Hospitals, data centres and water works need their own electricity when the mains fail. We want an open skid diesel generator set for plant rooms: engine, alternator, cooling, switchgear and controls on one base, delivered complete and ready to connect. It starts without an attendant, carries the site until the mains return, and then stops and waits. Only trained staff enter the room, but they work beside the running set.

The set is bolted to a concrete floor. Its power cables come up from a trench beneath it. Its warm air leaves through an opening in the outer wall, which the builder makes to suit the set. Exhaust pipes and a fuel supply are brought to it. Routine service must be possible from the sides and ends, with the set in place. Oil or fuel that leaks under the engine must not reach the floor.

| Subject | Target or limit |
|---|---|
| Output | at least 700 kVA at power factor 0.8; 400/230 V, three phases and neutral, 50 Hz |
| Room air | 5 to 40 °C, full output throughout |
| Ready for load | within 15 s of a mains failure |
| Length, width, height | at most 4,800 x 2,450 x 2,400 mm |
| Dry mass | at most 7,500 kg |
| Site's power cables | three of 240 mm² for each phase and for neutral, from below |
| Spilt oil or fuel under the engine | at least 150 L held |
| Moving parts | out of a finger's reach, ISO 13857 |
| Short circuit at the output | cleared by the set itself, without lasting damage |
| Number | 60 a year |

## Design

**From kilovolt-amperes to torque**

700 kVA at power factor 0.8 is 560 kW and 1,010 A. I want a margin for motor starting and ageing, so I size the set for 810 kVA: 648 kW and 1,170 A. Adding 35 kW for the alternator's losses and 24 kW for the fan gives 707 kW, so I look for an engine of 710 kW. Four poles give 50 Hz at 1,500 rpm, and the torque is 710,000 / 157 = 4,520 N m. A dead short at the terminals is the worst mechanical case. I take 40 kN m for it, about nine times the rated torque.

At 60 sets a year the engine is bought whole: twelve cylinders of 130 x 150, 23.9 L, in a vee. It gives 59 kW a cylinder, so even the brief's 560 kW, with losses and fan, needs eleven. Eleven in line would take five more pitches of 170 than the vee does. That adds 850 mm and makes the set about 5,200 long, against 4,800 allowed.

**One stiff line of machinery on rubber**

An alternator with two bearings would need a flexible coupling and lasting alignment on a base that bends. I choose one bearing. The alternator's cast adaptor bolts to the SAE 0 flywheel housing, with a 647.6 spigot in a 647.7 bore. Three spring-steel discs, 1.5 thick each, carry the rotor's drive end on the SAE 18 flywheel. Six M16 on 542.9 each take 4,520 / (6 x 0.271) = 2.8 kN, which friction holds. The adaptor's two side outlets let the air out, and through them a fitter reaches the disc and housing bolts.

Engine and alternator, about 4,800 kg together, stand on eight rubber mounts rated at 900 kg. The average load is 600 kg; the largest must still be worked out. A concrete-filled base as heavy as the machines would calm them further, but it would bring the set to about 10 t. Each exhaust leaves through a bellows, because the rocking engine could crack a rigid pipe and let exhaust gas into the room.

The stator core is 520 long with a 480 bore and a 3 mm air gap. It sits in bars that are bored after the barrel has been welded. Two keys of 20 x 12 x 500 hold it in a short circuit. 40 kN m at 350 mm is 57 kN a key, or about 26 N/mm² on the 4.5 mm that stands in the laminations, whose sheet yields at about 300.

**Air through two coolers**

The engine needs a radiator and a charge cooler. Side by side or one above the other, the two would have a face of 2 x 1.39 x 1.63 m x 700/810 = 3.9 m² even at 700 kVA. That is over three times what a fan of 1,220 sweeps, so it would want two fans with a drive each. So they stand in series, each 235 deep, and one fan blows through both toward the wall.

A fan on the crankshaft would turn 800 above the floor. Over a base 330 high it could be at most 940 across, with 59% of the area of the 1,220 fan I need. A ribbed belt therefore drives the fan at a height of 1,165. Pulleys of 220 and 300 give 1,100 rpm and a tip speed of 70 m/s.

The cooling pack stands on the base while the engine rocks, so every pipe between them has a hose. Boost of 2.3 bar pushes on a 108 pipe with 0.23 x 9,160 = 2.1 kN. A shoe under each low charge pipe takes that thrust to the base, and a hump hose takes the engine's movement.

**Where the current leaves**

A cabinet on top of the alternator would begin 1,520 above the floor and rock with it, and twelve stiff cables would have to climb to it from the trench. Behind the alternator it would stand before the air inlet. I put it beside the alternator, on the base. It is only 198 deep with its door, with the breaker's front standing through the panel. Copper bars of 50 x 10 carry 1,170 A at 2.3 A/mm². Tables give one bare bar about 850 A for a rise of 30 K, so their heat must be worked out, and a second leaf, which they have only below the breaker, added where it is too much. Braided links cross from the rocking terminal box to the still cabinet, inside a duct with a rubber bellows. Below the breaker each bar carries a copper palm for three 240 mm² lugs at 54 pitch, over a gland plate and an opening in the base.

**A base that is also a tray**

Two lipped channels of 6 mm plate, 330 deep, face outward, so the inside of the base is smooth. Between the rear cross member and a kerb the floor is welded tight: 1.49 x 2.04 x 0.06 m = 180 L. The front cross member stands in this tray like an upturned trough, with flow holes only 25 high. Air caught above them can take 0.344 x 2.04 x 0.035 m = 24.6 L, so I count on 155 L.

Leaks must also find the tray. One at the crankshaft's rear seal lands on the flat top of the rear cross member and could run off backward. A strip 15 high, welded across that top behind the flywheel housing, turns it forward.

**How it is made at 60 a year**

Base, cabinet, ducts and guards are cut by laser, folded and welded. This needs no dies of its own, and asks for constant thickness and bends that the brake can reach. Adaptor, end shield and rotor fan are full-mould castings, turned on their fits. The engine's rear feet are sand castings in ductile iron. The stator takes about 1,000 sheets of 0.5 mm, or 60,000 a year, and that does pay for a stamping tool. The rotor's and the fan's shafts and the coupling hub are turned from C45. Besides the engine I buy the coolers, fan, belt, mounts, breaker, batteries, hoses and a 3 kW coolant preheater.

**Order of assembly**

The base is welded and painted, and gets its mounts. The engine, with feet and fan drive fitted, is lowered in. The finished alternator slides onto the flywheel housing and is bolted through its outlets; the grilles then close them. Exhaust and hoses follow, and the cooling pack slides back into the hoses. Guards, preheater and batteries come next, then the cabinet, its bars and the flexible links. Last come the covers, filling and a load test.

**Check against the brief**

- Output: sized for 810 kVA against 700. Full output in air of 40 °C is to be tested.
- Ready within 15 s: to be tested. Warm coolant and two 180 Ah batteries in series are there for it.
- Unattended start and stop: missed. The controller has no wired mains signal; terminals for one must be added.
- Size: met, at 4,345 x 2,225 x 2,177, measured over the apron's drip edge, the lashing lug and the filler cap.
- Dry mass: budgeted at 6,500 kg. My sum of the pieces comes nearer 6,700. Both are under 7,500; to be weighed.
- Cables: met, with three lugs on each of four palms.
- Spills: the tray holds 155 L on a level floor, but a fall of 3 mm across its width costs 0.5 x 0.003 x 1.49 x 2.04 m = 4.6 L, nearly all there is to spare. The base must be checked for level once it is bolted down. The place is met only in part. The strip brings in what leaks at the rear seal, but the block for the site's fuel pipes sits on the near channel, outside the tray. It must move inboard over the tray, which changes its hoses.
- Moving parts: met. The guards' slots are at most 8 wide, which asks for 20 mm behind them. The closest case is the crankshaft's damper, 35 behind the belt guard's slots.
- Hot parts: exhaust manifolds, turbochargers, elbows and bellows stand bare beside the staff, and need shields.
- Short circuit: missed until the coupling is shown to hold. The breaker breaks 50 kA, against about 10 kA from the alternator. Lasting damage is to be tested. The coupling is weaker than 40 kN m. By friction, the eight M20 between discs and hub hold about 8 x 120 kN x 0.15 x 0.095 m = 14 kN m, the six M16 at the flywheel about 18, and the hub's shrink fit about 20 before its key is loaded. The rotor's inertia must keep the rest away from them. What still reaches them must be worked out, and where it exceeds a joint's grip, fitted pins must carry it, at the cost of reamed holes.
- Service from sides and ends: not shown. The reach to filters, fillers and belt must be worked out.
- Number: the processes suit 60 a year.

Some weak spots remain. I estimate that the filled cooling pack rocks at about 15 Hz, between half engine speed at 12.5 and the fan at 18.3; this needs a vibration test, and the pack needs braces if it resonates. The radiator stands beyond the kerb, so a coolant leak there is not caught; the brief asks that only of oil and fuel. The breaker, at 1,250 A, has only 7% over the rated current. If the cabinet's heat brings it below the brief's 1,010 A, it must be a larger one.

The model that follows does not yet have the moved fuel block, the terminals for a mains signal, the heat shields or any pins in the coupling. I will not release the set before the points above are closed, the block has moved and the coupling has been worked out and given any pins it needs.

design.py (build123d, millimetres) builds the pieces and their assembly, and ends with product, the parts list, where each made piece names the folder of its shop programs. Its other words: bodies: what moves as one, the first standing still; joins: how the copies of a body hold; joints: a tree, each at 0 in the pose drawn; stops: copies that meet at the end of a range; loops: pins that close a linkage; couples: gears, screws, belts and cables; order: each copy with the way it comes from, and how far; show: about six seconds of the product at work; yearly: how many are made in a year; spec: the ratings, loads, sizes and flows of such a product; drives: what moves each axis; tools: tool points with their payload; harnesses: wires and cables with their ends, holds and runs, cut to length. Part 1 of 9:

FILE: design.py
"""Open skid diesel generator set: 810 kVA, 400 V, 50 Hz, twelve cylinders at 1,500 rpm."""

import math
from functools import cache

from build123d import *


# ---- Base. x runs from the alternator's end to the radiator's, y = 0 is the shaft line.
BASE_L, BASE_W, BASE_H = 4300, 2200, 330
CHANNEL_T, CHANNEL_FLANGE, CHANNEL_LIP = 6, 80, 35
WEB_Y = BASE_W / 2 - CHANNEL_FLANGE
STIFFENER_T, STIFFENER_X = 8, (140, 280, 495, 1405, 1595, 1745, 1935, 2990, 3185)
WINDOW_X, WINDOW_L, WINDOW_H, WINDOW_R, OPENING_Z = 935, 760, 200, 40, 155
LIFT_X, LIFT_TUBE = 3720, (194, 6, 80)  # a tube is its diameter, wall and length
FLOOR_T, FLOOR_Z, CABLE_FLOOR_L, SILL_W, KERB_X = 3, 40, 1450, 60, 3540  # the drip tray lies between the rear cross member and the kerb
DRIP_FLOOR_L = (BASE_L - CABLE_FLOOR_L) / 2
FLOOR_TOP = FLOOR_Z + FLOOR_T
WEB_HOLE_D, DRAIN_HOLE_D = 18, 22
WEB_HOLES = ((187, 183), (230, 240), (2095, 135), (2475, 190), (3905, FLOOR_TOP + WEB_HOLE_D / 2))
WEB_BOLTS = ((3295, 160), (3375, 160))
ANCHOR_D, ANCHOR_X = 22, (210, 390, 1500, 1840, 3090, 3900)
DRAIN_X, DRAIN_Z, DRAIN_BOSS = (2880, 3300), FLOOR_TOP + DRAIN_HOLE_D / 2, (45, 20, 20)  # a boss is its diameter, height and thread
CROSS_T, CROSS_TOP = 8, 200
TAIL_CROSS_X, TAIL_CROSS_W = 350, 200
REAR_CROSS_X, REAR_CROSS_W, FRONT_CROSS_W = 1750, 600, 360
OIL_STRIP_X, OIL_STRIP = 1620, (6, 15)  # behind the flywheel housing; thickness and height
BEARER_X, BEARER_L, BEARER_Y, CABINET_BEARER_W, CABINET_BEARER_H, CABINET_BEARER_T = 250, 1350, 390, 90, 70, 5
DECK_X, FRONT_FLANGE = 3800, 40
DECK_BEAM, DECK_RIB_Y = (80, 140, 5), 690  # a box section under the cooling pack, and a stiffener from it to the front member under each side
DECK_BEAM_X = BASE_L - BASE_H + CHANNEL_T - DECK_BEAM[0] / 2
PAD, PAD_T, MOUNT_H, MOUNT_FLANGE_T, MOUNT_HOLES = 180, 15, 75, 6, 140
ALTERNATOR_MOUNT_X = (850, 1450)
REAR_MOUNT, FRONT_MOUNT = (1850, 470, 485), (3070, 515, 535)  # x, y, top of the pad
EARTH_BOLT, EARTH_BOSS = (1490, -580), (30, 20, 12)
BEARER_EARTH_X, BEARER_EARTH_Z = 980, 225
LASHING_X, LASHING_W, LASHING_H, LASHING_T, LASHING_Z = 3083, 125, 430, 10, 212
CLEAT_LINE, CLEAT_D, CLEAT_BEND = [(-50, 0, -90), (0, 0, 5), (50, 0, -90)], 12, 18
TIE_DOWN_LINE, TIE_DOWN_BEND, TIE_DOWN_X = [(-65, 0, 20), (0, 0, 68), (65, 0, 20)], 30, ANCHOR_X[1:5]
HOOK_X, HOOK_OUTLINE = 4045, [(-11, 0, 4), (11, 0, 4), (11, 36, 10), (-20, 72, 4), (-29, 65, 4), (-4, 35, 5), (-11, 26, 4)]
FUEL_BLOCK, FUEL_PORT_PITCH, PORT_THREAD, PORT_DEPTH = (3245, -1060, BASE_H), 44, (20, 1.5), 16
PORT_STUD_L, SEALING_RING, SPOT_FACE = 12, (26, 1.5), (28, 0.5)  # copper ring DIN 7603 A on a bare spot face, DIN 3852
SEAL_RISE = SEALING_RING[1] - SPOT_FACE[1]
FUEL_BLOCK_H, FUEL_PORT_H = 50, 34  # the cock clears the channel as it is screwed in
FUEL_Z = BASE_H + FUEL_PORT_H
FUEL_HOSE_Y = FUEL_BLOCK[1] + 35 + SEAL_RISE
HEATER, HEATER_TRAY_H, HEATER_FEET = (2136, -500, 340), 30, (60, 290)
REGULATOR, REGULATOR_POST_H, REGULATOR_POST_T, POST_BACK, POST_BOLTS = (2040, -750, 400), 520, 10, -42, [(-8, 50), (-8, 160)]
DRAIN_PUMP, DRAIN_PUMP_BORE, DRAIN_PUMP_L, DRAIN_STROKE = (2040, 600, 400), 34, 240, 180
BATTERY, BATTERY_SIZE, BATTERY_GAP, TRAY_T = (2500, 780), (513, 223, 200), 11, 4
POST_X, POST_Y, POST_H, PLUS_D, MINUS_D, POST_STUD = 211, 70, 17, 19.5, 17.9, (-36, 0, 16)  # taper posts, EN 50342

# ---- Engine. Its origin is the middle of the crankshaft.
AXIS_Z, ENGINE_X, COUPLING_X = 800, 2570, 1775
BORE, STROKE, CYLINDER_PITCH, BANK_ANGLE, BANK_OFFSET = 130, 150, 170, 45, 18
ROD_L, CROWN_H, DECK_H, HEAD_TOP, COVER_TOP = 270, 83, 430, 540, 640
MAIN_D, PIN_D, GUDGEON_D, LINER_D, LINER_FOOT, RUNNING = 110, 94, 52, 148, 190, 0.1
THROWS = (0, 120, 240, 240, 120, 0)
FIRING = (0, 480, 240, 600, 120, 360)  # crank degrees, order 1-5-3-6-2-4 in each bank
THROW_X = [(i - 2.5) * CYLINDER_PITCH for i in range(6)]
MAIN_X = [(i - 3) * CYLINDER_PITCH for i in range(7)]
CYLINDER_X = [x - BANK_OFFSET for x in THROW_X]
HOUSING_FACE, BLOCK_REAR, BLOCK_FRONT, CASE_FRONT = COUPLING_X - ENGINE_X, -640, 560, 660
SKIRT_Y, SKIRT_Z, VEE_Z, SUMP_Y, SUMP_Z = 300, -95, 322, 215, -455
OIL_FILLER = [(-65, -SUMP_Y + 20, -215), (-65, -SUMP_Y - 95, -190), (-65, -SUMP_Y - 145, -115)]
SUMP_PLUGS = ((-290, -158), (-262, -402))
MODULE, CRANK_TEETH, CAM_TEETH, RING_TEETH, GEAR_X, GEAR_W = 4, 33, 66, 152, 585, 40
CAM_Z = MODULE * (CRANK_TEETH + CAM_TEETH) / 2
PUSHROD_Y = CAM_Z * math.sin(math.radians(BANK_ANGLE))
CAM_BASE_R, CAM_TIP_R, VALVE_X, VALVE_Y, ROCKER_Y, ROCKER_Z, PORT_Z = 24, 31, 28, 26, 80, 612, 495
HEAD_OUT, HEAD_IN, HEAD_W = 95, 165, 166
EXHAUST_Y, EXHAUST_Z, TURBINE_FLANGE_Y = -450, 265, -520
TURBO_Y, TURBO_Z, TURBO_OIL_PAD = -660, 390, 62
TURBINE_X0, TURBINE_X1, COMPRESSOR_X0, COMPRESSOR_X1, TURBINE_INLET_X = -132, -21, 35, 139, -72
OUTLET_X, OUTLET_Y, OUTLET_Z = 95, -610, 205
STACK_X, STACK_Z, STACK_CIRCLE = -226, 620, 165
STACK_D, STACK_WALL, STACK_FLANGE_D, STACK_FLANGE_T, STACK_GASKET_T, STACK_BORE = 133, 3, 200, 15, 1.5, 104
EXHAUST_SPIGOT_L, BELLOWS_L, TAIL_BEND_R, TAIL_ANGLE, TAIL_PIPE_L = 90, 460, 127, 45, 200
CLEANER_X, CLEANER_Z, CLEANER_D, CLEANER_H = 465, 595, 320, 470
RISER_X, RISER_Y, RISER_TOP, INTAKE_TOP = -180, -230, 745, 585
FILTER_X, FILTER_Y, FILTER_TOP, FILTER_D, FILTER_H = (576, 730), -595, 318, 138, 300
STARTER_Y, STARTER_Z, OIL_FILTERS = 378, -20, (190, SKIRT_Y + 12, 85)
STARTER_L = 380
STARTER_STUD, SOLENOID_STUD, RETURN_STUD, CHARGING_STUD = (230, 75, -42), (230, 75, -10), (STARTER_L, 0, -20), (200, 30, 0)
LOOM_EARTH = (430, SKIRT_Y + 30, -20)
FUSE_BOX, FUSE_BOX_SIZE, FUSE_BOX_SCREWS, LOOM_RAIL_Z, SENSOR_H = (-85, SKIRT_Y, 42), (70, 44, 32), ((0, -31), (0, 31)), 458, 30
PINION_TEETH, OIL_INTAKE, CRANK_NOSE, CRANK_KEY_L, CRANK_KEY_X = 13, (512, 150), 90, 36, (GEAR_X + GEAR_W / 2, CASE_FRONT + 60)
PINION = (math.sqrt((MODULE * (RING_TEETH + PINION_TEETH) / 2) ** 2 - STARTER_Z**2), STARTER_Z)
SEAL_W, SEAL_RIM, FLYWHEEL_CIRCLE, FLYWHEEL_BOLTS = 12, 15, 150, 10
FOOT_PAD_Y, FOOT_SOLE, FOOT_BACK, FOOT_BOLTS = 365, 22, 20, [(x, z) for x in (-25, 25) for z in (-80, 30)]

# SAE 0 housing and SAE 18 flywheel
SAE_BORE, SAE_CIRCLE, SAE_BOLTS, SAE_OUTSIDE = 647.7, 679.5, 16, 712
SAE_RECESS, SAE_DISC_CIRCLE, SAE_DISC_BOLTS, SAE_FLOOR = 571.5, 542.9, 6, 15.7

# ---- Alternator. Its origin is the middle of the SAE face; it lies toward -x.
BARREL_R, BARREL_T, BARREL_X0, BARREL_X1 = 390, 10, -1160, -260
LEAD_WINDOW, LEAD_WINDOW_X, LEAD_WINDOW_TURN = (110, 390, 20), 110, 10
END_RING_R, END_RING_T, END_CIRCLE, END_SCREWS, SPIGOT_L = 352, 25, 732, 8, 5
SPIGOT_R, ADAPTOR_FLANGE_T = END_RING_R - 0.07, 22
OUTLET_X0, OUTLET_X1, OUTLET_HALF_W, OUTLET_HALF_H, OUTLET_CROWN = -235, -30, 398, 305, 424
GRILLE_SCREWS = [(x, z) for x in (-85, 85) for z in (-293, 293)]
GRILLE_OPENING, GRILLE_PITCH, GRILLE_FIRST_ROW = (25, 49), (29, 54), 35
GRILLE_SLOT_W = 7  # two thin bars split each opening: slots under 8 keep a finger 20 away, ISO 13857
CORE_X, CORE_L, STATOR_D, STATOR_BORE, AIR_GAP = -710, 520, 700, 480, 3
CORE_BAR_W, CORE_BAR_T, CORE_BARS, CORE_STOP, STATOR_KEY_L = 40, 35, 6, 20, 500
CORE_PRESS, SHRINK, LIGHT_PRESS = 0.1, 0.09, 0.04  # interference of the stator, and of what is shrunk or pressed onto the shaft
BAFFLE_R, BAFFLE_L, BAFFLE_T, BAFFLE_BEND, BAFFLE_X = 250, 76, 2, 5, -209
SLOTS, SLOT_W, SLOT_DEPTH, OVERHANG = 72, 11, 46, 130
STATOR_MOUTH, SLOT_LIP_T = 4, 1.5  # half-closed slots: the wedge lies under two lips
SLOT_LINER_T, SLOT_WEDGE_T, SLOT_CUFF, BAND_W, BAND_T = 0.4, 2.5, 10, 20, 2
END_TURN_CONE = ((20, 48), (OVERHANG, 72))  # the end turns' outside, from the core's end and from its bore
POLE_W, SHOE_W, COIL_FOOT, SHOE_FOOT, DAMPER_T, DAMPER_D, DAMPER_R = 170, 270, 139, 190, 5, 10, 224
COIL_BUILD, COIL_EYE, COIL_BEND, LINER_T, COIL_ROD_W, COIL_ROD_H, COIL_ROD_Y = 42, CORE_L + 2 * DAMPER_T + 16, 8, 1, 25, 20, 40
COIL_ROD_PLAY = 0.8  # in its slot, across and under it; it bears on the slot's roof, and varnish fills the rest
YOKE_CORNER, VEE_BLOCK_X, VEE_BLOCK_L, VEE_BLOCK_FOOT, VEE_BLOCK_TOP, VEE_THREAD = 155, (-130, 130), 60, 10, 40, (10, 27)
CORE_SEAT, HUB_SEAT, EXCITER_SEAT, PILOT_SEAT, SHAFT_COLLAR = 140, 130, 80, 50, 155
DISC_T, DISCS, DISC_BORE, HUB_D, HUB_L, HUB_CIRCLE, HUB_SCREWS, HUB_THREAD_L, CLAMP_T = 1.5, 3, 100, 240, 100, 190, 8, 33, 12
HUB_FACE = SAE_FLOOR - DISCS * DISC_T
ROTOR_FAN_X0, ROTOR_FAN_X1, ROTOR_FAN_R = -205, -95, 320
FAN_BOSS_T, FAN_BORE, HUB_RECESS, HUB_RIM_L, FAN_THREAD = 22, 160, 228, 4, (12, 21)
MAIN_BEARING, MAIN_BEARING_X = (90, 190, 43), -1210  # 6318
SHIELD_T, SHIELD_HUB, SHIELD_VENTS, VENT_CIRCLE = 25, (-70, 128), 12, 540  # the hub's outer face and its radius
BEARING_FLOAT, WAVE_SPRING_H, CAP_T, CAP_CIRCLE, CAP_SCREW_X, GREASE_X = 2, 4, 14, 222, -61, -58
EXCITER_X, EXCITER_L, EXCITER_D, EXCITER_BORE, EXCITER_CIRCLE = -1300, 70, 400, 252, 372
EXCITER_POLES, EXCITER_SLOTS, PILOT_SLOTS = 12, 36, 24
ARMATURE_COPPER, PILOT_COPPER, COPPER_W, ARMATURE_OVERHANG = (98, 121), (92, 75), 8, 28  # radii at a slot's floor and under its wedge
SMALL_LINER_T, SMALL_WEDGE_T, SLOT_MOUTH = 0.3, 2, 3
EXCITER_POLE_W, EXCITER_YOKE, EXCITER_COIL_Z, EXCITER_COIL_BUILD, EXCITER_LINER_T = 40, 344, (132, 162), 13, 0.4
EXCITER_SHOE_W, EXCITER_SHOE_Z = 56, EXCITER_COIL_Z[0] - 1  # the shoe carries the coil, on a cheek of the liner
RECTIFIER_X, RECTIFIER_BACK, RECTIFIER_D, RECTIFIER_DISC, DIODE_CIRCLE, DIODE_LEAD_CIRCLE, VARISTOR_PITCH = -1385, -15, 244, (-5, 10), 170, 226, 36
DIODE_PLATE, DIODE_PLATE_GAP, FIN_TURNS, FIN_H, FIN_T, FIN_GAP, FINS, FIN_LANE, FIELD_POST_R, FIELD_POST_THREAD = (208, 126), 16, (60, 120), 20, 3, 6, 3, 12, 97.5, (6, 16)
PILOT_X, PILOT_L, PILOT_D, PILOT_BORE, PILOT_CIRCLE, MAGNET_BORE = -1465, 30, 220, 142, 238, 110
SHAFT_X0, SHAFT_X1 = PILOT_X - PILOT_L / 2 - 7, SAE_FLOOR + CLAMP_T - 1
LEAD_BORE, LEAD_HOLE_X = 24, (-1430, -1060)  # the field's leads pass under the bearing in the shaft
KEY_SIZES = {80: (22, 14, 9), 90: (25, 14, 9), 130: (32, 18, 11), 140: (36, 20, 12), STATOR_D: (20, 12, 7.5)}  # DIN 6885, by the keyed diameter: width, height, depth of the seat
SHAFT_KEYS = {"Hub key": (HUB_SEAT, 80, HUB_FACE - HUB_L / 2),
              "Core key": (CORE_SEAT, 400, CORE_X), "Exciter key": (EXCITER_SEAT, 90, EXCITER_X - 20)}  # shaft, length, middle
COWL_L, COWL_T, INLET_SLOT, INLET_PITCH, INLET_BLANK_D = 350, 2, (76, 8), (84, 12), 280
CRADLE_X, CRADLE_T, FOOT_T, FOOT_W = (-850, -400), 20, 25, 120
LIFTING_LUG_X, LIFTING_LUG_ANGLE = -625, 52
FOOT_Z = BASE_H + MOUNT_H - AXIS_Z
BOX_X0, BOX_X1, BOX_HALF_W, BOX_Z0, BOX_Z1, BOX_T = -1150, -670, 375, 400, 717, 3
SADDLE_T, SADDLE_TOP, BOX_BOLTS = 8, 445, [(y, 422) for y in (-305, 0, 305)]
BOX_PORT, BOX_PORT_D, PORT_COVER_D, PORT_COVER_H, PORT_COVER_FLOOR = (-296, 580), 98, 130, 22, 3
PORT_COVER_SCREWS, PORT_COVER_THREAD = [(s * (BOX_PORT_D + PORT_COVER_D) / 4, 0) for s in (-1, 1)], (6, 12)
BOX_OUTLET = (190, 474, 490, 690)  # x0, x1 from the box's back, z0, z1
REGULATOR_COVER, REGULATOR_COVER_SIZE = (197, 595), (245, 220)
SHELF_H, SHELF_W, INSULATOR_H, INSULATOR_Y, INSULATOR_BACK = 25, 720, 60, -325, 118
BAR_END_Y, BAR_END_HOLES = (-80, 0, 80, -160), (20, 60)  # L1, L2, L3 and N end in steps, each before its own leads
JOINT_Y, JOINT_LAP = -375, 50  # where the flexible links are bolted to the bars
LEAD_ROOTS, LEAD_FAN = ((-318, 296.3), (-352, 303.7)), 0.85  # x and radius where the lower and the upper leads leave the winding
STATOR_LEAD_D, LEAD_BOARD, LEAD_BOARD_T, LEAD_BOARD_SCREWS = 15, (20, 205, -275, 78), 6, ((32, -262), (32, 60), (193, -262))  # x from the box's back
LEAD_CLEAT_X, LEAD_CLEAT_Y, LEAD_CLEAT_W, LEAD_CLEAT_H, LEAD_CLEATS, LEAD_CLEAT_BOLT_Y = 193, (-156, 76), 20, 24, 4, (-120, 40)
LUG_T, SMALL_LUG_T, LUG_W, LUG_L, LUG_D = 3, 1, 25, 44, 17  # tubular lug for 95 mm2, and the palm of the small ones
REGULATOR_BOARD, REGULATOR_BOARD_SCREWS, BRACKET_X, STANDOFF_H, BOARD_T, BOARD_R = (150, 110), [(-69, -49), (-69, 49), (69, -49), (69, 49), (22, 49)], BOX_X1 - 65, 10, 1.6, 2

# ---- Cabinet. Its origin is its lower left front corner.
CABINET_AT, CABINET_W, CABINET_D, CABINET_H, CABINET_T, FRAME_T = (390, -828, BASE_H), 745, 198, 1315, 2, 3
DOOR, LOWER_PANEL, BREAKER_PANEL, PANEL_LAP = (17, 372, 649, 1297), (10, 372, 25, 637), (384, 737, 25, 1297), 22  # x0, x1, z0, z1
LOWER_PANEL_SCREWS = [(x, z) for x in (21, 361) for z in (36, 626)]
BREAKER_PANEL_SCREWS = [(x, z) for x in (395, 726) for z in (36, 358, 1286)]
CABINET_BOLTS = [(x, y) for x in (35, 710) for y in (50, 150)]
SIDE_SCREWS = [(182, z) for z in (560, 780)]
CONTROLLER, CONTROLLER_SIZE, CONTROLLER_CUTOUT, CONTROLLER_SCREWS = (178, 1082), (186, 124), (152, 96), (170, 108)
CONTROLLER_BOARD, CONTROLLER_POSTS, CONTROLLER_DEPTH, PLUG_PITCH = (145, 89), (137, 81), 13, 5.08
STOP_BUTTON, LAMP, KEY_SWITCH, DATA_SOCKET, DOOR_LOCK = (310, 901), (310, 818), (310, 731), (310, 1081), (334, 975)
DEVICE_HOLE, DEVICE_D = 22.5, 22  # 22 mm devices, IEC 60947-5-1
HINGE_X, HINGE_Y, HINGE_Z, DOOR_SWING = 10, -4, (740, 1205), 110
BREAKER, BREAKER_SIZE, BREAKER_NOSE, BREAKER_Y, POLE_PITCH = (605, 736), (210, 140, 350), (152, 105, 268), 6, 70
BREAKER_SCREWS, ESCUTCHEON_SIZE, ESCUTCHEON_SCREWS = (70, 316), (226, 338), (196, 310)
LEVER_PIVOT = (0, -96, -118)
BAR_W, BAR_T, BAR_Y, TERMINAL_Z, LOAD_BAR_FOOT, SENSING_Z = 50, 10, 90, 210, 290, 973
LINK_RISE, LINK_FALL_Y, LINK_BEND, LINK_SLEEVE_T, LINK_SHIFTS = 75, (270, 380), 45, 2, (0, 0, 0, -BAR_T)  # the neutral's link lies on the front of its bar
TRANSFORMER_Z, TRANSFORMER_SIZE, BAR_STAY_Z, NEUTRAL_STAY_Z = 465, (68, 76, 35), 415, 880
PALM_X, PALM_W, PALM_H, PALM_RELIEF, CABLE_PITCH = -34, 156, 80, 10, 54  # the face for a pole's three lugs, from its bar's middle
BARRIER_X, BARRIER_T, BARRIER_Y, BARRIER_Z, BARRIER_SCREW_Z, BARRIER_THREAD = -3, 12, 16, (90, 280), (120, 200), (6, 12)
EARTH_BAR_Y, EARTH_BAR_Z, EARTH_BAR, EARTH_BAR_BOLTS, EARTH_GROMMET_X = 100, 150, (200, 50, 6), 160, 708  # upright on the right wall, clear of the glands
PARTITION_X, GROMMET, GROMMET_D = 377, (45, 800), 32
GLAND_PLATE, GLAND_WINDOW, GLAND_WINDOW_R, GLAND_PLATE_LAP = (526, 100), (272, 168), 28, 9  # takes a row of three M40 glands under each palm
GLANDS, GLAND_D, GLAND_L, CABLE_D = ((230, 110), (310, 110), (150, 110)), 25, 32, 11  # engine cable, preheater cable, site supply
GEAR_PLATE, GEAR_PLATE_SIZE, GEAR_PLATE_H = (195, 485), (290, 420), 15
RAIL_L, RAIL_H, RAIL_Z, RAIL_SCREWS = 275, 7.5, (340, 540), ((-125, 0), (125, 0))  # top-hat rail 35, IEC 60715
TERMINAL_W, TERMINAL_L, TERMINAL_ENTRY, MODULE_W, MODULE_L = 6.2, 48, 22, 18, 90
TERMINAL_ROWS = {"engine": (236, 7), "preheater": (285.6, 3), "site": (144, 3)}  # the first block's place, and their number
MODULES = {"Sensing fuses": 4, "Battery charger": 4, "Control fuse": 1, "Site breaker": 2, "Heater contactor": 3}  # from the left
BREAKER_TERMINALS = [(i * POLE_PITCH, s * TERMINAL_Z) for i in (-1, 0, 1) for s in (-1, 1)]
LINK_Z = AXIS_Z + SADDLE_TOP + SHELF_H + INSULATOR_H - BASE_H
DUCT_X0, DUCT_X1, DUCT_Z0, DUCT_Z1, DUCT_L, TRUNK_Z0, TRUNK_D = 415, 715, 895, 1188, 215, 230, 190
BOOT_T, BOOT_CUFF, BOOT_FOLD = 2, 20, 6

# ---- Cooling pack. Its origin is on the deck, in the middle of the face toward the engine.
PACK_X, PACK_HALF_W, SIDE_W, SIDE_T, SIDE_FLANGE = 3810, 700, 235, 3, 30
COOLER_SIDE_H, RADIATOR_SIDE_H, TANK_TOP = 1800, 1640, 1805
CORE_HALF_W = PACK_HALF_W - SIDE_T
FLANGE_BOLT_Y, FLANGE_BOLT_Z = 718, (235, 635, 1035, 1435)
PACK_FOOT_T, PACK_FOOT_Y, PACK_FOOT_X = 6, 724, (-65, 65)
COOLER_BOLTS = [(x, z) for x in (-78, 78) for z in (45, 135, 1540, 1585, 1630)] + [(x, z) for x in (-62, 62) for z in (809, 864)] + [(78, 165)]
RADIATOR_BOLTS = [(x, z) for x in (-78, 78) for z in (55, 90, 145, 1520, 1555, 1590)] + [(78, 1620)]
SIDE_HOLE_D, TANK_HOLE_D = 12, 10  # ISO 273 coarse for M10 and M8, as the cores' threads lie up to 1,600 apart
TUBES, TUBE_PITCH = 45, 30  # and fins between them
HEADER_T, TANK_GASKET_T, TANK_FLANGE_T, TANK_W, TANK_T = 8, 2, 8, 176, 3
TANK_Z = RADIATOR_SIDE_H + HEADER_T + TANK_GASKET_T + TANK_FLANGE_T
TANK_X = PACK_X + 1.5 * SIDE_W - TANK_W / 2
TANK_BOLT_PITCH = 110
TANK_BOLTS = [(x, i * TANK_BOLT_PITCH) for x in (-103, 103) for i in range(-6, 7)] + [(i * TANK_BOLT_PITCH / 2, s * (PACK_HALF_W + 12)) for i in (-1, 1) for s in (-1, 1)]
FILLER_Y, FILLER_NECK, LEVEL_SENSOR, SENSOR_LEAD = 350, (56, 4, 40), (-25, 62), (-24, 0, 52)
NECK_Z, NECK_SEAT, NECK_THREAD_L, NIPPLE_Y, NIPPLE_Z, NIPPLE_L = TANK_TOP - 8, (34, 4), 14, 24, 20, 45
OVERFLOW_D, OVERFLOW_BORE, OVERFLOW_BEND, OVERFLOW_BRIDGE_Z = 16, 10, 50, (650, 1175, 1700)
SENSOR_BOSS = (36, 15, DEVICE_D)
FAN_Z, FAN_D, FAN_X, FAN_BLADES, FAN_CIRCLE, FAN_SCREWS = 1165, 1220, 3650, 8, 100, 4
SPACER_FLANGES, SPACER_WAIST = (12, 30), 76
SHROUD_L, SHROUD_H, SHROUD_T, FAN_RING_D, FAN_RING_L = 145, 1310, 3, 1250, 50
SHROUD_SCREWS = [(x, z) for x in (-105, -35) for z in (-640, 640)]
GUARD_X, GUARD_T, GUARD_GAP, GUARD_HUB_D, GUARD_SCREW_X, GUARD_SCREW_Z = -265, 2, 1, 150, -133, (-600, -200, 200, 600)
GUARD_SLOT_W, GUARD_PITCH, GUARD_SIDE_SLOT_L, GUARD_SIDE_SLOTS, GUARD_SLOT_L, GUARD_ROW_PITCH, GUARD_ROWS, GUARD_COLUMNS = 8, 15, 72, 85, 95, 105, 12, 43
GUARD_RIB, GUARD_RIB_L, GUARD_SEAM_Y, GUARD_SEAM_Z = (5, 50), 400, 12, (250, 400, 550)
STAY_T, STAY_ROW, STAY_BOLT_Y, STAY_DROP = 3, 7, (-610, -440), 25
OUTLET_FRAME_Z0, OUTLET_FRAME_Z1, OUTLET_FRAME_L, OUTLET_SCREW_Z = 165, 1345, 42, (200, 570, 940, 1310)
APRON_Z0, APRON_Z1, APRON_SCREW_Z = 1375, 1635, (1470, 1600)
SEAL_SCREWS = [(i * 215, z) for i in range(-3, 4) for z in (1440, 1600)]
FAN_BEARING, FAN_BEARING_X = (50, 90, 20), (25, 135)  # 6210, sealed, from the gear case's face
BELT_X, BELT_T, PULLEY_W, CRANK_PULLEY_D, FAN_PULLEY_D = 3435, 5.5, 64, 220, 300
RIBS, RIB_PITCH, RIB_ANGLE, RIB_H, GROOVE_W, GROOVE_H = 12, 4.7, 40, 3.5, 3.9, 4.5  # ribbed belt PL, ISO 9982
IDLER, IDLER_D, IDLER_BEARING = (194, 170), 100, (25, 52, 15)  # on the slack side, from the crankshaft; 6205, sealed
SLIDE_T, SLIDE_Y0, SLIDE_Z, SLIDE_BOLT_Y, SLIDE_TRAVEL = 15, 40, 228, (96, 196), 68  # slackens the belt by 30 and takes up 36
JACK_BLOCK, JACK_BLOCK_Y, JACK_BLOCK_SCREWS, JACK_SCREW_L = (20, 60), -5, (-19, 19), 100
FAN_HOUSING_HOLES, FAN_HOUSING_FLANGE, FAN_HOUSING_T, FAN_HOUSING_BOSS, FAN_HOUSING_SPIGOT = 140, (180, 180, 20), 18, 164, (110, 4)
BELT_GUARD_Y, BELT_GUARD_Z, BELT_GUARD_BACK_Z, BELT_GUARD_T = (-205, 294), (-190, 552), (-62, 458), 3  # from the crankshaft
BELT_GUARD_SCREWS = [(BELT_GUARD_Y[0] - 18, -45), (BELT_GUARD_Y[0] - 18, 395), (230, -75)]
HOOD_SCREW_X, HOOD_SCREW_Z, HOOD_LAP = (40, 280), (537, 164), 10  # the near side's height and the far side's

# ---- Pipes and hoses, in the set's coordinates
CHARGE_D, CHARGE_WALL, CHARGE_BEND, CHARGE_Y, CHARGE_Z, CHARGE_SLANT, CHARGE_END_X = 108, 4, 165, 330, 445, 35, 3730
BEAD_WIRE, BEAD_ARC, BEAD_INSET, FILL_BEAD_WIRE = 2.5, 359, 7, 1.6
PIPE_SHOE_L, PIPE_SHOE_W, PIPE_SHOE_H, PIPE_SHOE_T, PIPE_SHOE_BOLT_X = 300, 120, 220, 8, (-105, 105)
ELBOW_BEND, ELBOW_BORE, V_FLANGE_D, V_FLANGE_T, V_FLANGE_ANGLE = 110, 98, 130, 5, 20
AIR_HOSE_D, AIR_HOSE_BORE, AIR_HOSE_Z, AIR_STUB_X = 112, 102, 1915, 3640
SUCTION_D, SUCTION_X, SUCTION_Y, SUCTION_TOP, SUCTION_Z, SUCTION_END_X = 76, 3440, -490, 585, 410, 3720
TOP_HOSE_BORE, THERMOSTAT_Z, TANK_INLET_Z = 64, 1400, 2060
FILL_D, FILL_X, FILL_Y, FILL_Z, FILL_END_X, FILL_FOOT = 25, 3468, -580, 2010, 3925, 800
FILL_WALL, FILL_BEND, FILL_HOSE_L, FILL_LAP = 2, 75, 180, 35
FILL_SPIGOT_L = TANK_X - FILL_END_X - FILL_HOSE_L + 2 * FILL_LAP
FILL_LINE = [(FILL_X, FILL_Y, FILL_FOOT), (FILL_X, FILL_Y, FILL_Z), (FILL_END_X, FILL_Y, FILL_Z)]
SLEEVE_WALL, CLIP_W, CLIP_T, BARB_L = 6, 12, 0.7, 30
HEATER_FEED = [(2136, -500, 590), (2136, -500, 730), (1990, -470, 840), (1800, -440, 950), (1775, -390, 1130), (1830, -240, 1290), (1890, -80, 1290), (1975, -80, 1290)]
HEATER_RETURN = [(2650, -500, 340), (2850, -500, 340), (2940, -470, 520), (2960, -462, 700), (2960, -462, 830)]
FUEL_FEED = [(2870, -350, 690), (2870, -350, 610), (2840, -600, 540), (2850, -700, 350), (3060, -850, FUEL_Z), (3223, -920, FUEL_Z), (3223, FUEL_HOSE_Y, FUEL_Z)]
FUEL_RETURN = [(3200, -450, 705), (3200, -450, 450), (3215, -700, 430), (3267, -880, FUEL_Z), (3267, FUEL_HOSE_Y, FUEL_Z)]
OIL_VENT = [(2040, -750, 610), (2040, -750, 730), (2040, -480, 700), (2120, -380, 560), (2207, -330, 645), (2207, -230, 645)]
OIL_FEED = [(2040, -720, 440), (2040, -600, 440), (2050, -400, 480), (2190, -350, 340), (2258, -310, 400), (2258, -230, 400)]
OIL_DRAIN = [DRAIN_PUMP, (2040, 600, 270), (2190, 430, 290), (2190, 330, 375), (2190, 230, 375)]
TOP_HOSE = [(3300, 0, THERMOSTAT_Z), (3480, 0, THERMOSTAT_Z), (3480, 0, 1890), (3660, 0, 1890), (3730, 0, TANK_INLET_Z), (3840, 0, TANK_INLET_Z)]
TANK_INLET_L = TANK_X - TOP_HOSE[-1][0] + 40
BRIDGE_H, BRIDGE_W, BRIDGE_T = 18, 8, 1.5  # for cable ties
BRANCH = [(3530, -490, 434), (3555, -620, 410), (3600, -710, 300), (3665, -785, 352)]
COOLANT_DRAIN, COOLANT_BOSS = (3609, -719, 258), (40, 40)  # under the branch's lowest point
OVERFLOW_X, OVERFLOW_Y, OVERFLOW_TOP = PACK_X + 1.5 * SIDE_W, PACK_HALF_W + OVERFLOW_D / 2 + 0.2, BASE_H + NECK_Z + NIPPLE_Z
OVERFLOW = [(OVERFLOW_X, FILLER_Y + NIPPLE_Y + NIPPLE_L - BARB_L, OVERFLOW_TOP), (OVERFLOW_X, 750, OVERFLOW_TOP), (OVERFLOW_X, 750, 1950), (OVERFLOW_X, OVERFLOW_Y, 1800),
            (OVERFLOW_X, OVERFLOW_Y, 560), (OVERFLOW_X, 790, BASE_H + 9), (KERB_X - 60, 790, BASE_H + 9), (KERB_X - 60, 790, 130)]  # into the drip tray


# ================================================================ Features
# Each works on the part that is being built. Square to X a sketch has (y, z), to Y (x, z), to Z (x, y).

ADD, CUT = Mode.ADD, Mode.SUBTRACT
X, Y, Z = Vector(1, 0, 0), Vector(0, 1, 0), Vector(0, 0, 1)
WAY = {"X": X, "Y": Y, "Z": Z}
SIDES = (-1, 1)
CENTRE = ((0, 0),)


def polar(r, degrees):
    return r * math.cos(math.radians(degrees)), r * math.sin(math.radians(degrees))


def circle_of(d, count, start=0):
    return [polar(d / 2, start + 360 * i / count) for i in range(count)]


def corners_of(w, h, at=(0, 0)):
    return [(at[0] + i * w / 2, at[1] + k * h / 2) for i in SIDES for k in SIDES]


def rect(u0, u1, v0, v1, r=0):
    return [(u0, v0, r), (u1, v0, r), (u1, v1, r), (u0, v1, r)]


def both_sides(half):
    """An outline from its right half."""
    return [*half, *((-c[0], *c[1:]) for c in reversed(half))]


def plane_at(axis, at):
    return {"X": Plane.YZ.offset(at), "Y": Plane.XZ.offset(-at), "Z": Plane.XY.offset(at)}[axis]


def outline(plane, corners):
    """A sketch through corners (u, v) or (u, v, radius)."""
    with BuildSketch(plane) as sketch:
        Polygon(*[c[:2] for c in corners], align=None)
        for u, v, r in (c for c in corners if len(c) > 2 and c[2]):
            fillet(sketch.vertices().sort_by_distance((u, v, 0))[0], r)
    return sketch.sketch


def prism(axis, a, b, corners, mode=ADD):
    extrude(outline(plane_at(axis, min(a, b)), corners), abs(b - a), dir=WAY[axis], mode=mode)


def block(x0, x1, y0, y1, z0, z1, r=0, mode=ADD):
    """A box with all its edges rounded to r."""
    with BuildPart() as box:
        with Locations(((x0 + x1) / 2, (y0 + y1) / 2, (z0 + z1) / 2)):
            Box(abs(x1 - x0), abs(y1 - y0), abs(z1 - z0))
        if r:
            fillet(box.edges(), r)
    add(box.part, mode=mode)


def rounds(axis, a, b, d, centres=CENTRE, bore=0, mode=ADD):
    with BuildSketch(plane_at(axis, min(a, b))) as sketch:
        with Locations(*centres):
            Circle(d / 2)
            if bore:
                Circle(bore / 2, mode=CUT)
    extrude(sketch.sketch, abs(b - a), dir=WAY[axis], mode=mode)


def drill(axis, a, b, d, centres=CENTRE):
    rounds(axis, a, b, d, centres, mode=CUT)


def hexagons(axis, a, b, flats, centres=CENTRE, mode=ADD):
    with BuildSketch(plane_at(axis, min(a, b))) as sketch:
        with Locations(*centres):
            RegularPolygon(flats / 2, 6, major_radius=False)
    extrude(sketch.sketch, abs(b - a), dir=WAY[axis], mode=mode)


def pads(axis, a, b, w, h, centres=CENTRE, r=0, mode=ADD):
    with BuildSketch(plane_at(axis, min(a, b))) as sketch:
        with Locations(*centres):
            RectangleRounded(w, h, r) if r else Rectangle(w, h)
    extrude(sketch.sketch, abs(b - a), dir=WAY[axis], mode=mode)


def windows(axis, a, b, w, h, centres=CENTRE, r=0):
    pads(axis, a, b, w, h, centres, r, CUT)


def spokes(axis, a, b, r0, r1, w, count, start=0, mode=ADD):
    """Radial ribs or slots, evenly round the axis."""
    with BuildSketch(plane_at(axis, min(a, b))) as sketch:
        with PolarLocations((r0 + r1) / 2, count, start):
            Rectangle(r1 - r0, w)
    extrude(sketch.sketch, abs(b - a), dir=WAY[axis], mode=mode)


def turned(profile, way=X, at=(0, 0, 0), mode=ADD):
    """A profile of (along, radius) or (along, radius, fillet), revolved."""
    plane = Plane(at, x_dir=way, z_dir=Plane(at, z_dir=way).x_dir)
    revolve(outline(plane, profile), Axis(at, way), mode=mode)


def steps(start, *lands, bore=0):
    """The profile of a stepped shaft: each land is (diameter, where it ends)."""
    profile = [(start, bore / 2)]
    for d, end in lands:
        profile += [(profile[-1][0], d / 2), (end, d / 2)]
    return [*profile, (profile[-1][0], bore / 2)]


def eased(profile, lead, r=0):
    """A turned profile with its square corners broken: outside ones by a chamfer, inside ones by a radius. Steps under 2 stay sharp."""
    points = [Vector(*c[:2]) for c in profile]
    sense = math.copysign(1, sum(p.cross(q).Z for p, q in zip(points, points[1:] + points[:1])))
    corners = []
    for corner, a, p, b in zip(profile, points[-1:] + points, points, points[1:] + points[:1]):
        come, go, room = (p - a).normalized(), (b - p).normalized(), min((p - a).length, (b - p).length)
        turn = sense * come.cross(go).Z
        if len(corner) > 2 or p.Y == 0 or abs(turn) < 0.99 or room < 2:
            corners.append(corner)
        elif turn > 0:
            size = min(lead, round(0.45 * room, 1))
            corners += [tuple(p - come * size)[:2], tuple(p + go * size)[:2]]
        else:
            corners.append((*corner, min(r, round(0.4 * room, 1))))
    return corners


def ring(a, b, d, bore, lead=0.5):
    return eased(steps(a, (d, b), bore=bore), lead)


def blind(way, d, depth, *mouths, pitch=None):
    """Tapped holes into the part along way; the drill goes three pitches deeper."""
    pitch = pitch or PITCH[d]
    r, end = (d - pitch) / 2, depth + 3 * pitch
    for mouth in mouths:
        turned([*steps(0, (d, depth), (2 * r, end))[:-1], (end + 0.6 * r, 0)], way, mouth, CUT)


def spot_face(mouth, way):
    turned(steps(0, SPOT_FACE), way, mouth, CUT)


def port(mouth, way, length):
    """A tapped port with a seat for its sealing ring, and the passage behind it."""
    d, pitch = PORT_THREAD
    turned([*steps(0, (d, PORT_DEPTH - 2 * pitch), (d - pitch, PORT_DEPTH))[:-1], (PORT_DEPTH + 2.5, 5), (length, 5), (length + 3, 0)], way, mouth, CUT)
    spot_face(mouth, way)


def on_plane(axis, at, centres):
    return [plane_at(axis, at).from_local_coords(c) for c in centres]


def key_seat(shaft, length, x):
    w, _, depth = KEY_SIZES[shaft]
    windows("Z", shaft / 2 - depth, shaft / 2 + 1, length, w, [(x, 0)], w / 2 - 0.1)


def keyway_top(shaft):
    _, h, depth = KEY_SIZES[shaft]
    return shaft / 2 - depth + h + 0.4


def keyway(x0, x1, shaft):
    w = KEY_SIZES[shaft][0]
    block(x0, x1, -w / 2, w / 2, 0, keyway_top(shaft), mode=CUT)


def hose_bead(end, way, d):
    """On a pipe's end; way points along the pipe."""
    turned([(2, d / 2 - 1), (5, d / 2 + 1.2, 3), (8, d / 2 + 1.2, 3), (11, d / 2 - 1)], way, end)


def v_flank(r):
    """A corner of a V-band flange's back: its distance from the joint, and its radius."""
    return V_FLANGE_T + (V_FLANGE_D / 2 - r) * math.tan(math.radians(V_FLANGE_ANGLE)), r


def v_flange(at, way, bore):
    turned([(0, bore / 2), (0, V_FLANGE_D / 2), v_flank(V_FLANGE_D / 2), v_flank(bore / 2)], way, at)


def sheet_section(line, t, r):
    """Sheet of thickness t on the left of the line, bent to r at each corner."""
    points = [Vector(*p) for p in line]
    lefts = [Z.cross((q - p).normalized()) for p, q in zip(points, points[1:])]
    face, back = [], []
    for p, m, n in zip(points, [lefts[0], *lefts], [*lefts, lefts[-1]]):
        turn, q = m.cross(n).Z, p + (m + n) * (t / (1 + m.dot(n)))
        radii = (0, 0) if abs(turn) < 1e-6 else (r + t, r) if turn > 0 else (r, r + t)
        face.append((p.X, p.Y, radii[0]))
        back.append((q.X, q.Y, radii[1]))
    return face + back[::-1]


def folded(axis, a, b, line, t):
    prism(axis, a, b, sheet_section(line, t, t if t < 4 else 1.25 * t))


def arch(w, h):
    """The outside of a channel that opens downward."""
    return [(w / 2, 0), (w / 2, h), (-w / 2, h), (-w / 2, 0)]


def route(points, bend, lead=0):
    """Straights and arcs along the points. A bend is tighter where its legs are short; each end keeps a straight lead."""
    points = [Vector(*p) for p in points]
    legs = [q - p for p, q in zip(points, points[1:])]
    room = [leg.length - lead if i in (0, len(legs) - 1) else leg.length / 2 for i, leg in enumerate(legs)]
    with BuildLine() as path:
        at = points[0]
        for i, corner in enumerate(points[1:-1]):
            come, go = legs[i].normalized(), legs[i + 1].normalized()
            reach = min(bend * math.tan(math.radians(come.get_angle(go)) / 2), room[i], room[i + 1])
            if (corner - come * reach - at).length > 1e-3:
                Line(at, corner - come * reach)
            at = corner + go * reach
            TangentArc(corner - come * reach, at, tangent=come)
        if (points[-1] - at).length > 1e-3:
            Line(at, points[-1])
    return path.wire()


def pipe(points, d, bend=0, bore=0, lead=0, mode=ADD):
    with BuildSketch(Plane(Vector(*points[0]), z_dir=Vector(*points[1]) - Vector(*points[0]))) as section:
        Circle(d / 2)
        if bore:
            Circle(bore / 2, mode=CUT)
    sweep(section.sketch, route(points, bend, lead), mode=mode)


def from_start(points, start=None):
    return [Vector(*p) - Vector(*(start or points[0])) for p in points]


def gear(x0, x1, teeth, start):
    """Involute spur teeth of 20 degrees about X, the first tooth at the angle start."""
    pitch_r, backlash = MODULE * teeth / 2, 0.15
    base_r, root_r = pitch_r * math.cos(math.radians(20)), pitch_r - 1.25 * MODULE

    def half_tooth(r):
        roll = lambda radius: math.tan(a := math.acos(min(base_r / radius, 1))) - a
        return math.degrees((math.pi * MODULE / 2 - backlash) / (2 * pitch_r) + roll(pitch_r) - roll(r))

    up, down = ([polar(r, start + s * half_tooth(r)) for r in (root_r, pitch_r, pitch_r + MODULE)] for s in SIDES)
    with BuildLine() as tooth:
        ThreePointArc(*up)
        Line(up[2], down[2])
        ThreePointArc(*down[::-1])
        Line(down[0], polar(root_r, start + 360 / teeth - half_tooth(root_r)))
    rim = Wire([edge.rotate(Axis.Z, 360 * i / teeth) for i in range(teeth) for edge in tooth.edges()])
    extrude(plane_at("X", x0) * Face(rim), x1 - x0, dir=X)


# ================================================================ Standard parts

HEXAGON = {6: (10, 4, 5.2), 8: (13, 5.3, 6.8), 10: (16, 6.4, 8.4), 12: (18, 7.5, 10.8), 16: (24, 10, 14.8), 20: (30, 12.5, 18)}  # flats, head, nut
PITCH = {6: 1, 8: 1.25, 10: 1.5, 12: 1.75, 16: 2, 20: 2.5}
WASHERS = {6: (6.4, 14, 1.5), 10: (10.5, 20, 2), 12: (13, 24, 2.5), 16: (17, 28, 2.5)}  # bore, outside, thickness
SHAFT_CLIPS = {25: (23.9, 1.2, 3), 50: (47, 2, 5.1), 80: (76.5, 2.5, 7.4), 90: (86.5, 3, 8.2)}  # DIN 471: groove, thickness, width
BORE_CLIPS = {52: (55, 2, 4.7), 90: (93.5, 3, 7.6)}  # DIN 472
GROOVE_PLAY, STANDOFF_D = 0.15, 7.1


def chamfered_hexagon(flats, height):
    hexagons("Z", 0, height, flats)
    edge = 0.08 * flats
    turned([(0, 0), (0, flats / 2 - 0.1), (edge, 0.6 * flats), (height - edge, 0.6 * flats), (height, flats / 2 - 0.1), (height, 0)], Z, mode=Mode.INTERSECT)


@cache
def make_bolt(d, length):
    with BuildPart() as part:
        chamfered_hexagon(*HEXAGON[d][:2])
        rounds("Z", -length, 0, d)
    return part.part


@cache
def make_nut(d):
    with BuildPart() as part:
        chamfered_hexagon(HEXAGON[d][0], HEXAGON[d][2])
        drill("Z", 0, d, d)
    return part.part


@cache
def make_cap_screw(d, length):
    with BuildPart() as part:
        turned(steps(-length, (d, 0), (HEXAGON[d][0], d)), Z)
        hexagons("Z", d / 2, d, {6: 5, 8: 6, 10: 8, 12: 10}[d], mode=CUT)
    return part.part


@cache
def make_button_screw(d, length):
    head, height, key = {3: (5.7, 1.65, 2), 4: (7.6, 2.2, 2.5), 6: (10.5, 3.3, 4)}[d]
    rise, flat = 0.8 * height, 0.62 * key
    below = ((head / 2) ** 2 - flat**2 + rise**2) / (2 * rise)  # from the top to the dome's centre
    with BuildPart() as part:
        with Locations((0, 0, height - below)):
            Sphere(math.hypot(flat, below))
        rounds("Z", 0, height, head, mode=Mode.INTERSECT)
        rounds("Z", -length, 0, d)
        hexagons("Z", height / 3, height, key, mode=CUT)
    return part.part


@cache
def make_washer(d):
    bore, outside, t = WASHERS[d]
    with BuildPart() as part:
        rounds("Z", 0, t, outside, bore=bore)
    return part.part


def make_washer_bolt(d, length):
    """With a captive conical spring washer, pressed flat."""
    _, outside, t = WASHERS[d]
    with BuildPart() as part:
        rounds("Z", 0, t, outside)
        with Locations((0, 0, t)):
            add(make_bolt(d, length))
    return part.part


def make_washer_nut(d):
    """With a captive conical spring washer, pressed flat."""
    with BuildPart() as part:
        add(make_washer(d))
        with Locations((0, 0, WASHERS[d][2])):
            add(make_nut(d))
    return part.part


def make_locking_screw(d, length):
    """Ribs under its flange lock it."""
    _, outside, t = WASHERS[d]
    with BuildPart() as part:
        add(make_cap_screw(d, length))
        rounds("Z", 0, t, outside)  # the ribs are left out
    return part.part

def make_tapping_screw(d, length):
    head, height = {2.9: (5.5, 2.4), 3.5: (7, 2.6)}[d]
    with BuildPart() as part:
        turned([(-length, 0), (-length, 0.3), (0.8 * d - length, d / 2), (0, d / 2), (0, head / 2), (height, head / 2, 1.2), (height, 0)], Z)
        spokes("Z", height - 1.5, height, 0, head / 4, 0.7, 4, mode=CUT)
    return part.part


def make_standoff():
    with BuildPart() as part:
        rounds("Z", 0, STANDOFF_H, STANDOFF_D, bore=4)
    return part.part


@cache
def make_weld_stud():  # M6 x 16, with a flange that the lug lies on
    with BuildPart() as part:
        turned(steps(0, (14, 1), (6, 17)), Z)
    return part.part


def make_key(shaft, length):
    w, h, _ = KEY_SIZES[shaft]
    with BuildPart() as part:
        pads("Z", 0, h, length, w, r=w / 2 - 0.1)
    return part.part


def make_circlip(groove, t, width, in_bore=False):
    way = -1 if in_bore else 1
    free = groove + 2 * way * width
    eyes = [polar(groove / 2 + 0.7 * way * width, 90 + s * math.degrees(2.4 * width / groove)) for s in SIDES]
    with BuildPart() as part:
        rounds("Z", 0, t, max(groove, free), bore=min(groove, free))
        prism("Z", 0, t, [(0, 0), *((2 * x, 2 * y) for x, y in eyes)], CUT)
        rounds("Z", 0, t, 1.1 * width, eyes)
        drill("Z", 0, t, 0.5 * width, eyes)
    return part.part


def clip_groove(d, sizes, face, way):
    """Two lands for steps(): d up to a circlip's groove, and the groove, which lies that way from the face."""
    groove, t, _ = sizes
    a, b = sorted((face, face + way * (t + GROOVE_PLAY)))
    return (d, a), (groove, b)


def make_o_ring(bore, cord):
    with BuildPart() as part:
        Torus((bore + cord) / 2, cord / 2)
    return part.part


def make_sealing_ring():
    d, t = SEALING_RING
    with BuildPart() as part:
        rounds("Z", -t, 0, d, bore=PORT_THREAD[0] + 0.2)
    return part.part


def make_screw_plug():  # DIN 910
    with BuildPart() as part:
        chamfered_hexagon(19, 12)
        turned(steps(-14, (PORT_THREAD[0], 0), (25, 4)), Z)
    return part.part


def make_grease_nipple():  # DIN 71412 A
    with BuildPart() as part:
        turned([(-5.5, 0), (-5.5, 4), (3, 4), (8, 2.4), (10, 3.6, 1.5), (12.5, 1.8), (12.5, 0)], Z)
        hexagons("Z", 0, 3, 9)
        drill("Z", -5.5, 11, 2)
    return part.part


def make_inner_ring(bore, outside, width):
    with BuildPart() as part:
        rounds("Z", 0, width, bore + 0.32 * (outside - bore), bore=bore)
        chamfer(part.edges().filter_by(GeomType.CIRCLE).group_by(SortBy.RADIUS)[0], 1 if bore < 60 else 2)
    return part.part


def make_outer_ring(bore, outside, width):
    with BuildPart() as part:
        rounds("Z", 0, width, outside, bore=bore + 0.32 * (outside - bore) + 0.1)
        chamfer(part.edges().filter_by(GeomType.CIRCLE).group_by(SortBy.RADIUS)[-1], 1 if bore < 60 else 2)
    return part.part


def make_hose(points, d, bore):
    with BuildPart() as part:
        pipe(from_start(points), d, 10 * d, bore, BARB_L + 12)
    return part.part


def make_sleeve(bore, length):
    with BuildPart() as part:
        rounds("Z", 0, length, bore + 2 * SLEEVE_WALL, bore=bore)
    return part.part


def make_hose_clip(d):
    worm = [(d / 2 + 4.2, 0)]
    with BuildPart() as part:
        rounds("Z", -CLIP_W / 2, CLIP_W / 2, d + 2 * CLIP_T)
        rounds("Y", -6, 6, 8, worm)
        drill("Y", -6, 6 - CLIP_T, 8 - 2 * CLIP_T, worm)  # the worm's housing
        hexagons("Y", 6, 9, 6, worm)
        drill("Z", -CLIP_W, CLIP_W, d)
    return part.part


@cache
def make_tie_bridge():
    with BuildPart() as part:
        folded("Y", -BRIDGE_W / 2, BRIDGE_W / 2, both_sides([(-34, 0), (-18, 0), (-18, BRIDGE_H - BRIDGE_T)]), BRIDGE_T)
    return part.part


def make_mount():
    with BuildPart() as part:
        pads("Z", 0, MOUNT_FLANGE_T, PAD, PAD, r=18)
        turned([(MOUNT_FLANGE_T, 0), (MOUNT_FLANGE_T, 68), (22, 68), (22, 82), (30, 82), (MOUNT_H, 72, 14), (MOUNT_H, 0)], Z)
        drill("Z", 0, MOUNT_FLANGE_T, 13.5, corners_of(MOUNT_HOLES, MOUNT_HOLES))
        drill("Z", MOUNT_H - 40, MOUNT_H, 20)
    return part.part


# ================================================================ Base


@cache
def make_near_channel():
    f, lip = -CHANNEL_FLANGE, CHANNEL_LIP
    with BuildPart() as part:
        folded("X", 0, BASE_L, [(f, lip), (f, 0), (0, 0), (0, BASE_H), (f, BASE_H), (f, BASE_H - lip)], CHANNEL_T)
        windows("Y", -CHANNEL_T, 0, WINDOW_L, WINDOW_H, [(WINDOW_X, OPENING_Z)], WINDOW_R)
        drill("Y", -CHANNEL_T, 0, LIFT_TUBE[0], [(LIFT_X, OPENING_Z)])
        drill("Y", -CHANNEL_T, 0, WEB_HOLE_D, WEB_HOLES)
        drill("Y", -CHANNEL_T, 0, 17.5, WEB_BOLTS)
        drill("Y", -CHANNEL_T, 0, DRAIN_HOLE_D, [(x, DRAIN_Z) for x in DRAIN_X])
        drill("Z", 0, CHANNEL_T, ANCHOR_D, [(x, f / 2) for x in ANCHOR_X])
    return part.part


def make_far_channel():
    with BuildPart() as part:
        add(make_near_channel())
        mirror(about=Plane.XZ, mode=Mode.REPLACE)
    return part.part


@cache
def make_stiffener():
    with BuildPart() as part:
        prism("X", -STIFFENER_T / 2, STIFFENER_T / 2, rect(CHANNEL_T - CHANNEL_FLANGE, -CHANNEL_T, CHANNEL_T, BASE_H - CHANNEL_T))
        chamfer(part.edges().filter_by(Axis.X), 10)
    return part.part


def make_end_cap():
    with BuildPart() as part:
        add(make_stiffener())
        drill("X", -STIFFENER_T, STIFFENER_T, 22, [(-CHANNEL_FLANGE / 2, BASE_H / 2 + (i - 1.5) * 75) for i in range(4)])
    return part.part


def make_end_strip():
    with BuildPart() as part:
        block(-15, 15, -CHANNEL_FLANGE, CHANNEL_T - CHANNEL_FLANGE, CHANNEL_LIP, BASE_H - CHANNEL_LIP)
    return part.part


def make_window_rim():
    with BuildPart() as part:
        pads("Y", -8, 0, WINDOW_L + 30, WINDOW_H + 30, r=WINDOW_R + 15)
        windows("Y", -8, 0, WINDOW_L, WINDOW_H, r=WINDOW_R)
    return part.part


def make_tube(d, wall, length):
    with BuildPart() as part:
        rounds("Z", 0, length, d, bore=d - 2 * wall)
    return part.part


def make_boss(d, height, thread):
    with BuildPart() as part:
        rounds("Z", 0, height, d, bore=thread)
    return part.part


def make_drain_boss():
    with BuildPart() as part:
        add(make_boss(*DRAIN_BOSS))
        spot_face((0, 0, DRAIN_BOSS[1]), -Z)
    return part.part


def make_end_member(flange):
    with BuildPart() as part:
        folded("Y", -WEB_Y, WEB_Y, [(flange, BASE_H), (0, BASE_H), (0, FLOOR_TOP), (flange, FLOOR_TOP)], CHANNEL_T)
    return part.part


def make_cross_member(width, dam=False):
    with BuildPart() as part:
        folded("Y", -WEB_Y, WEB_Y, arch(width, CROSS_TOP - FLOOR_TOP), CROSS_T)
        if not dam:
            drill("X", -width, width, 50, [(s * (WEB_Y - 120), 0) for s in SIDES])  # what is spilt runs through
    return part.part


PIPE_SHOE_BOLTS = [(x, s * CHARGE_Y) for s in SIDES for x in PIPE_SHOE_BOLT_X]


def make_front_cross_member():
    with BuildPart() as part:
        add(make_cross_member(FRONT_CROSS_W))
        drill("Z", 0, CROSS_TOP, 12, PIPE_SHOE_BOLTS)
    return part.part


def make_oil_strip():
    """Turns what leaks at the crankshaft's rear seal forward into the drip tray."""
    t, h = OIL_STRIP
    with BuildPart() as part:
        block(-t / 2, t / 2, -WEB_Y, WEB_Y, 0, h)
    return part.part


def make_sill():
    with BuildPart() as part:
        prism("Y", -WEB_Y, WEB_Y, rect(-SILL_W / 2, SILL_W / 2, 0, FLOOR_Z, 6))
        prism("Y", -WEB_Y, WEB_Y, rect(3 - SILL_W / 2, SILL_W / 2 - 3, 3, FLOOR_Z - 3, 3), CUT)
    return part.part


def make_cable_floor():
    with BuildPart() as part:
        block(0, CABLE_FLOOR_L, -WEB_Y, WEB_Y, 0, FLOOR_T)
        windows("Z", 0, FLOOR_T, WINDOW_L, 420, [(WINDOW_X - 40, -690)], 60)
    return part.part
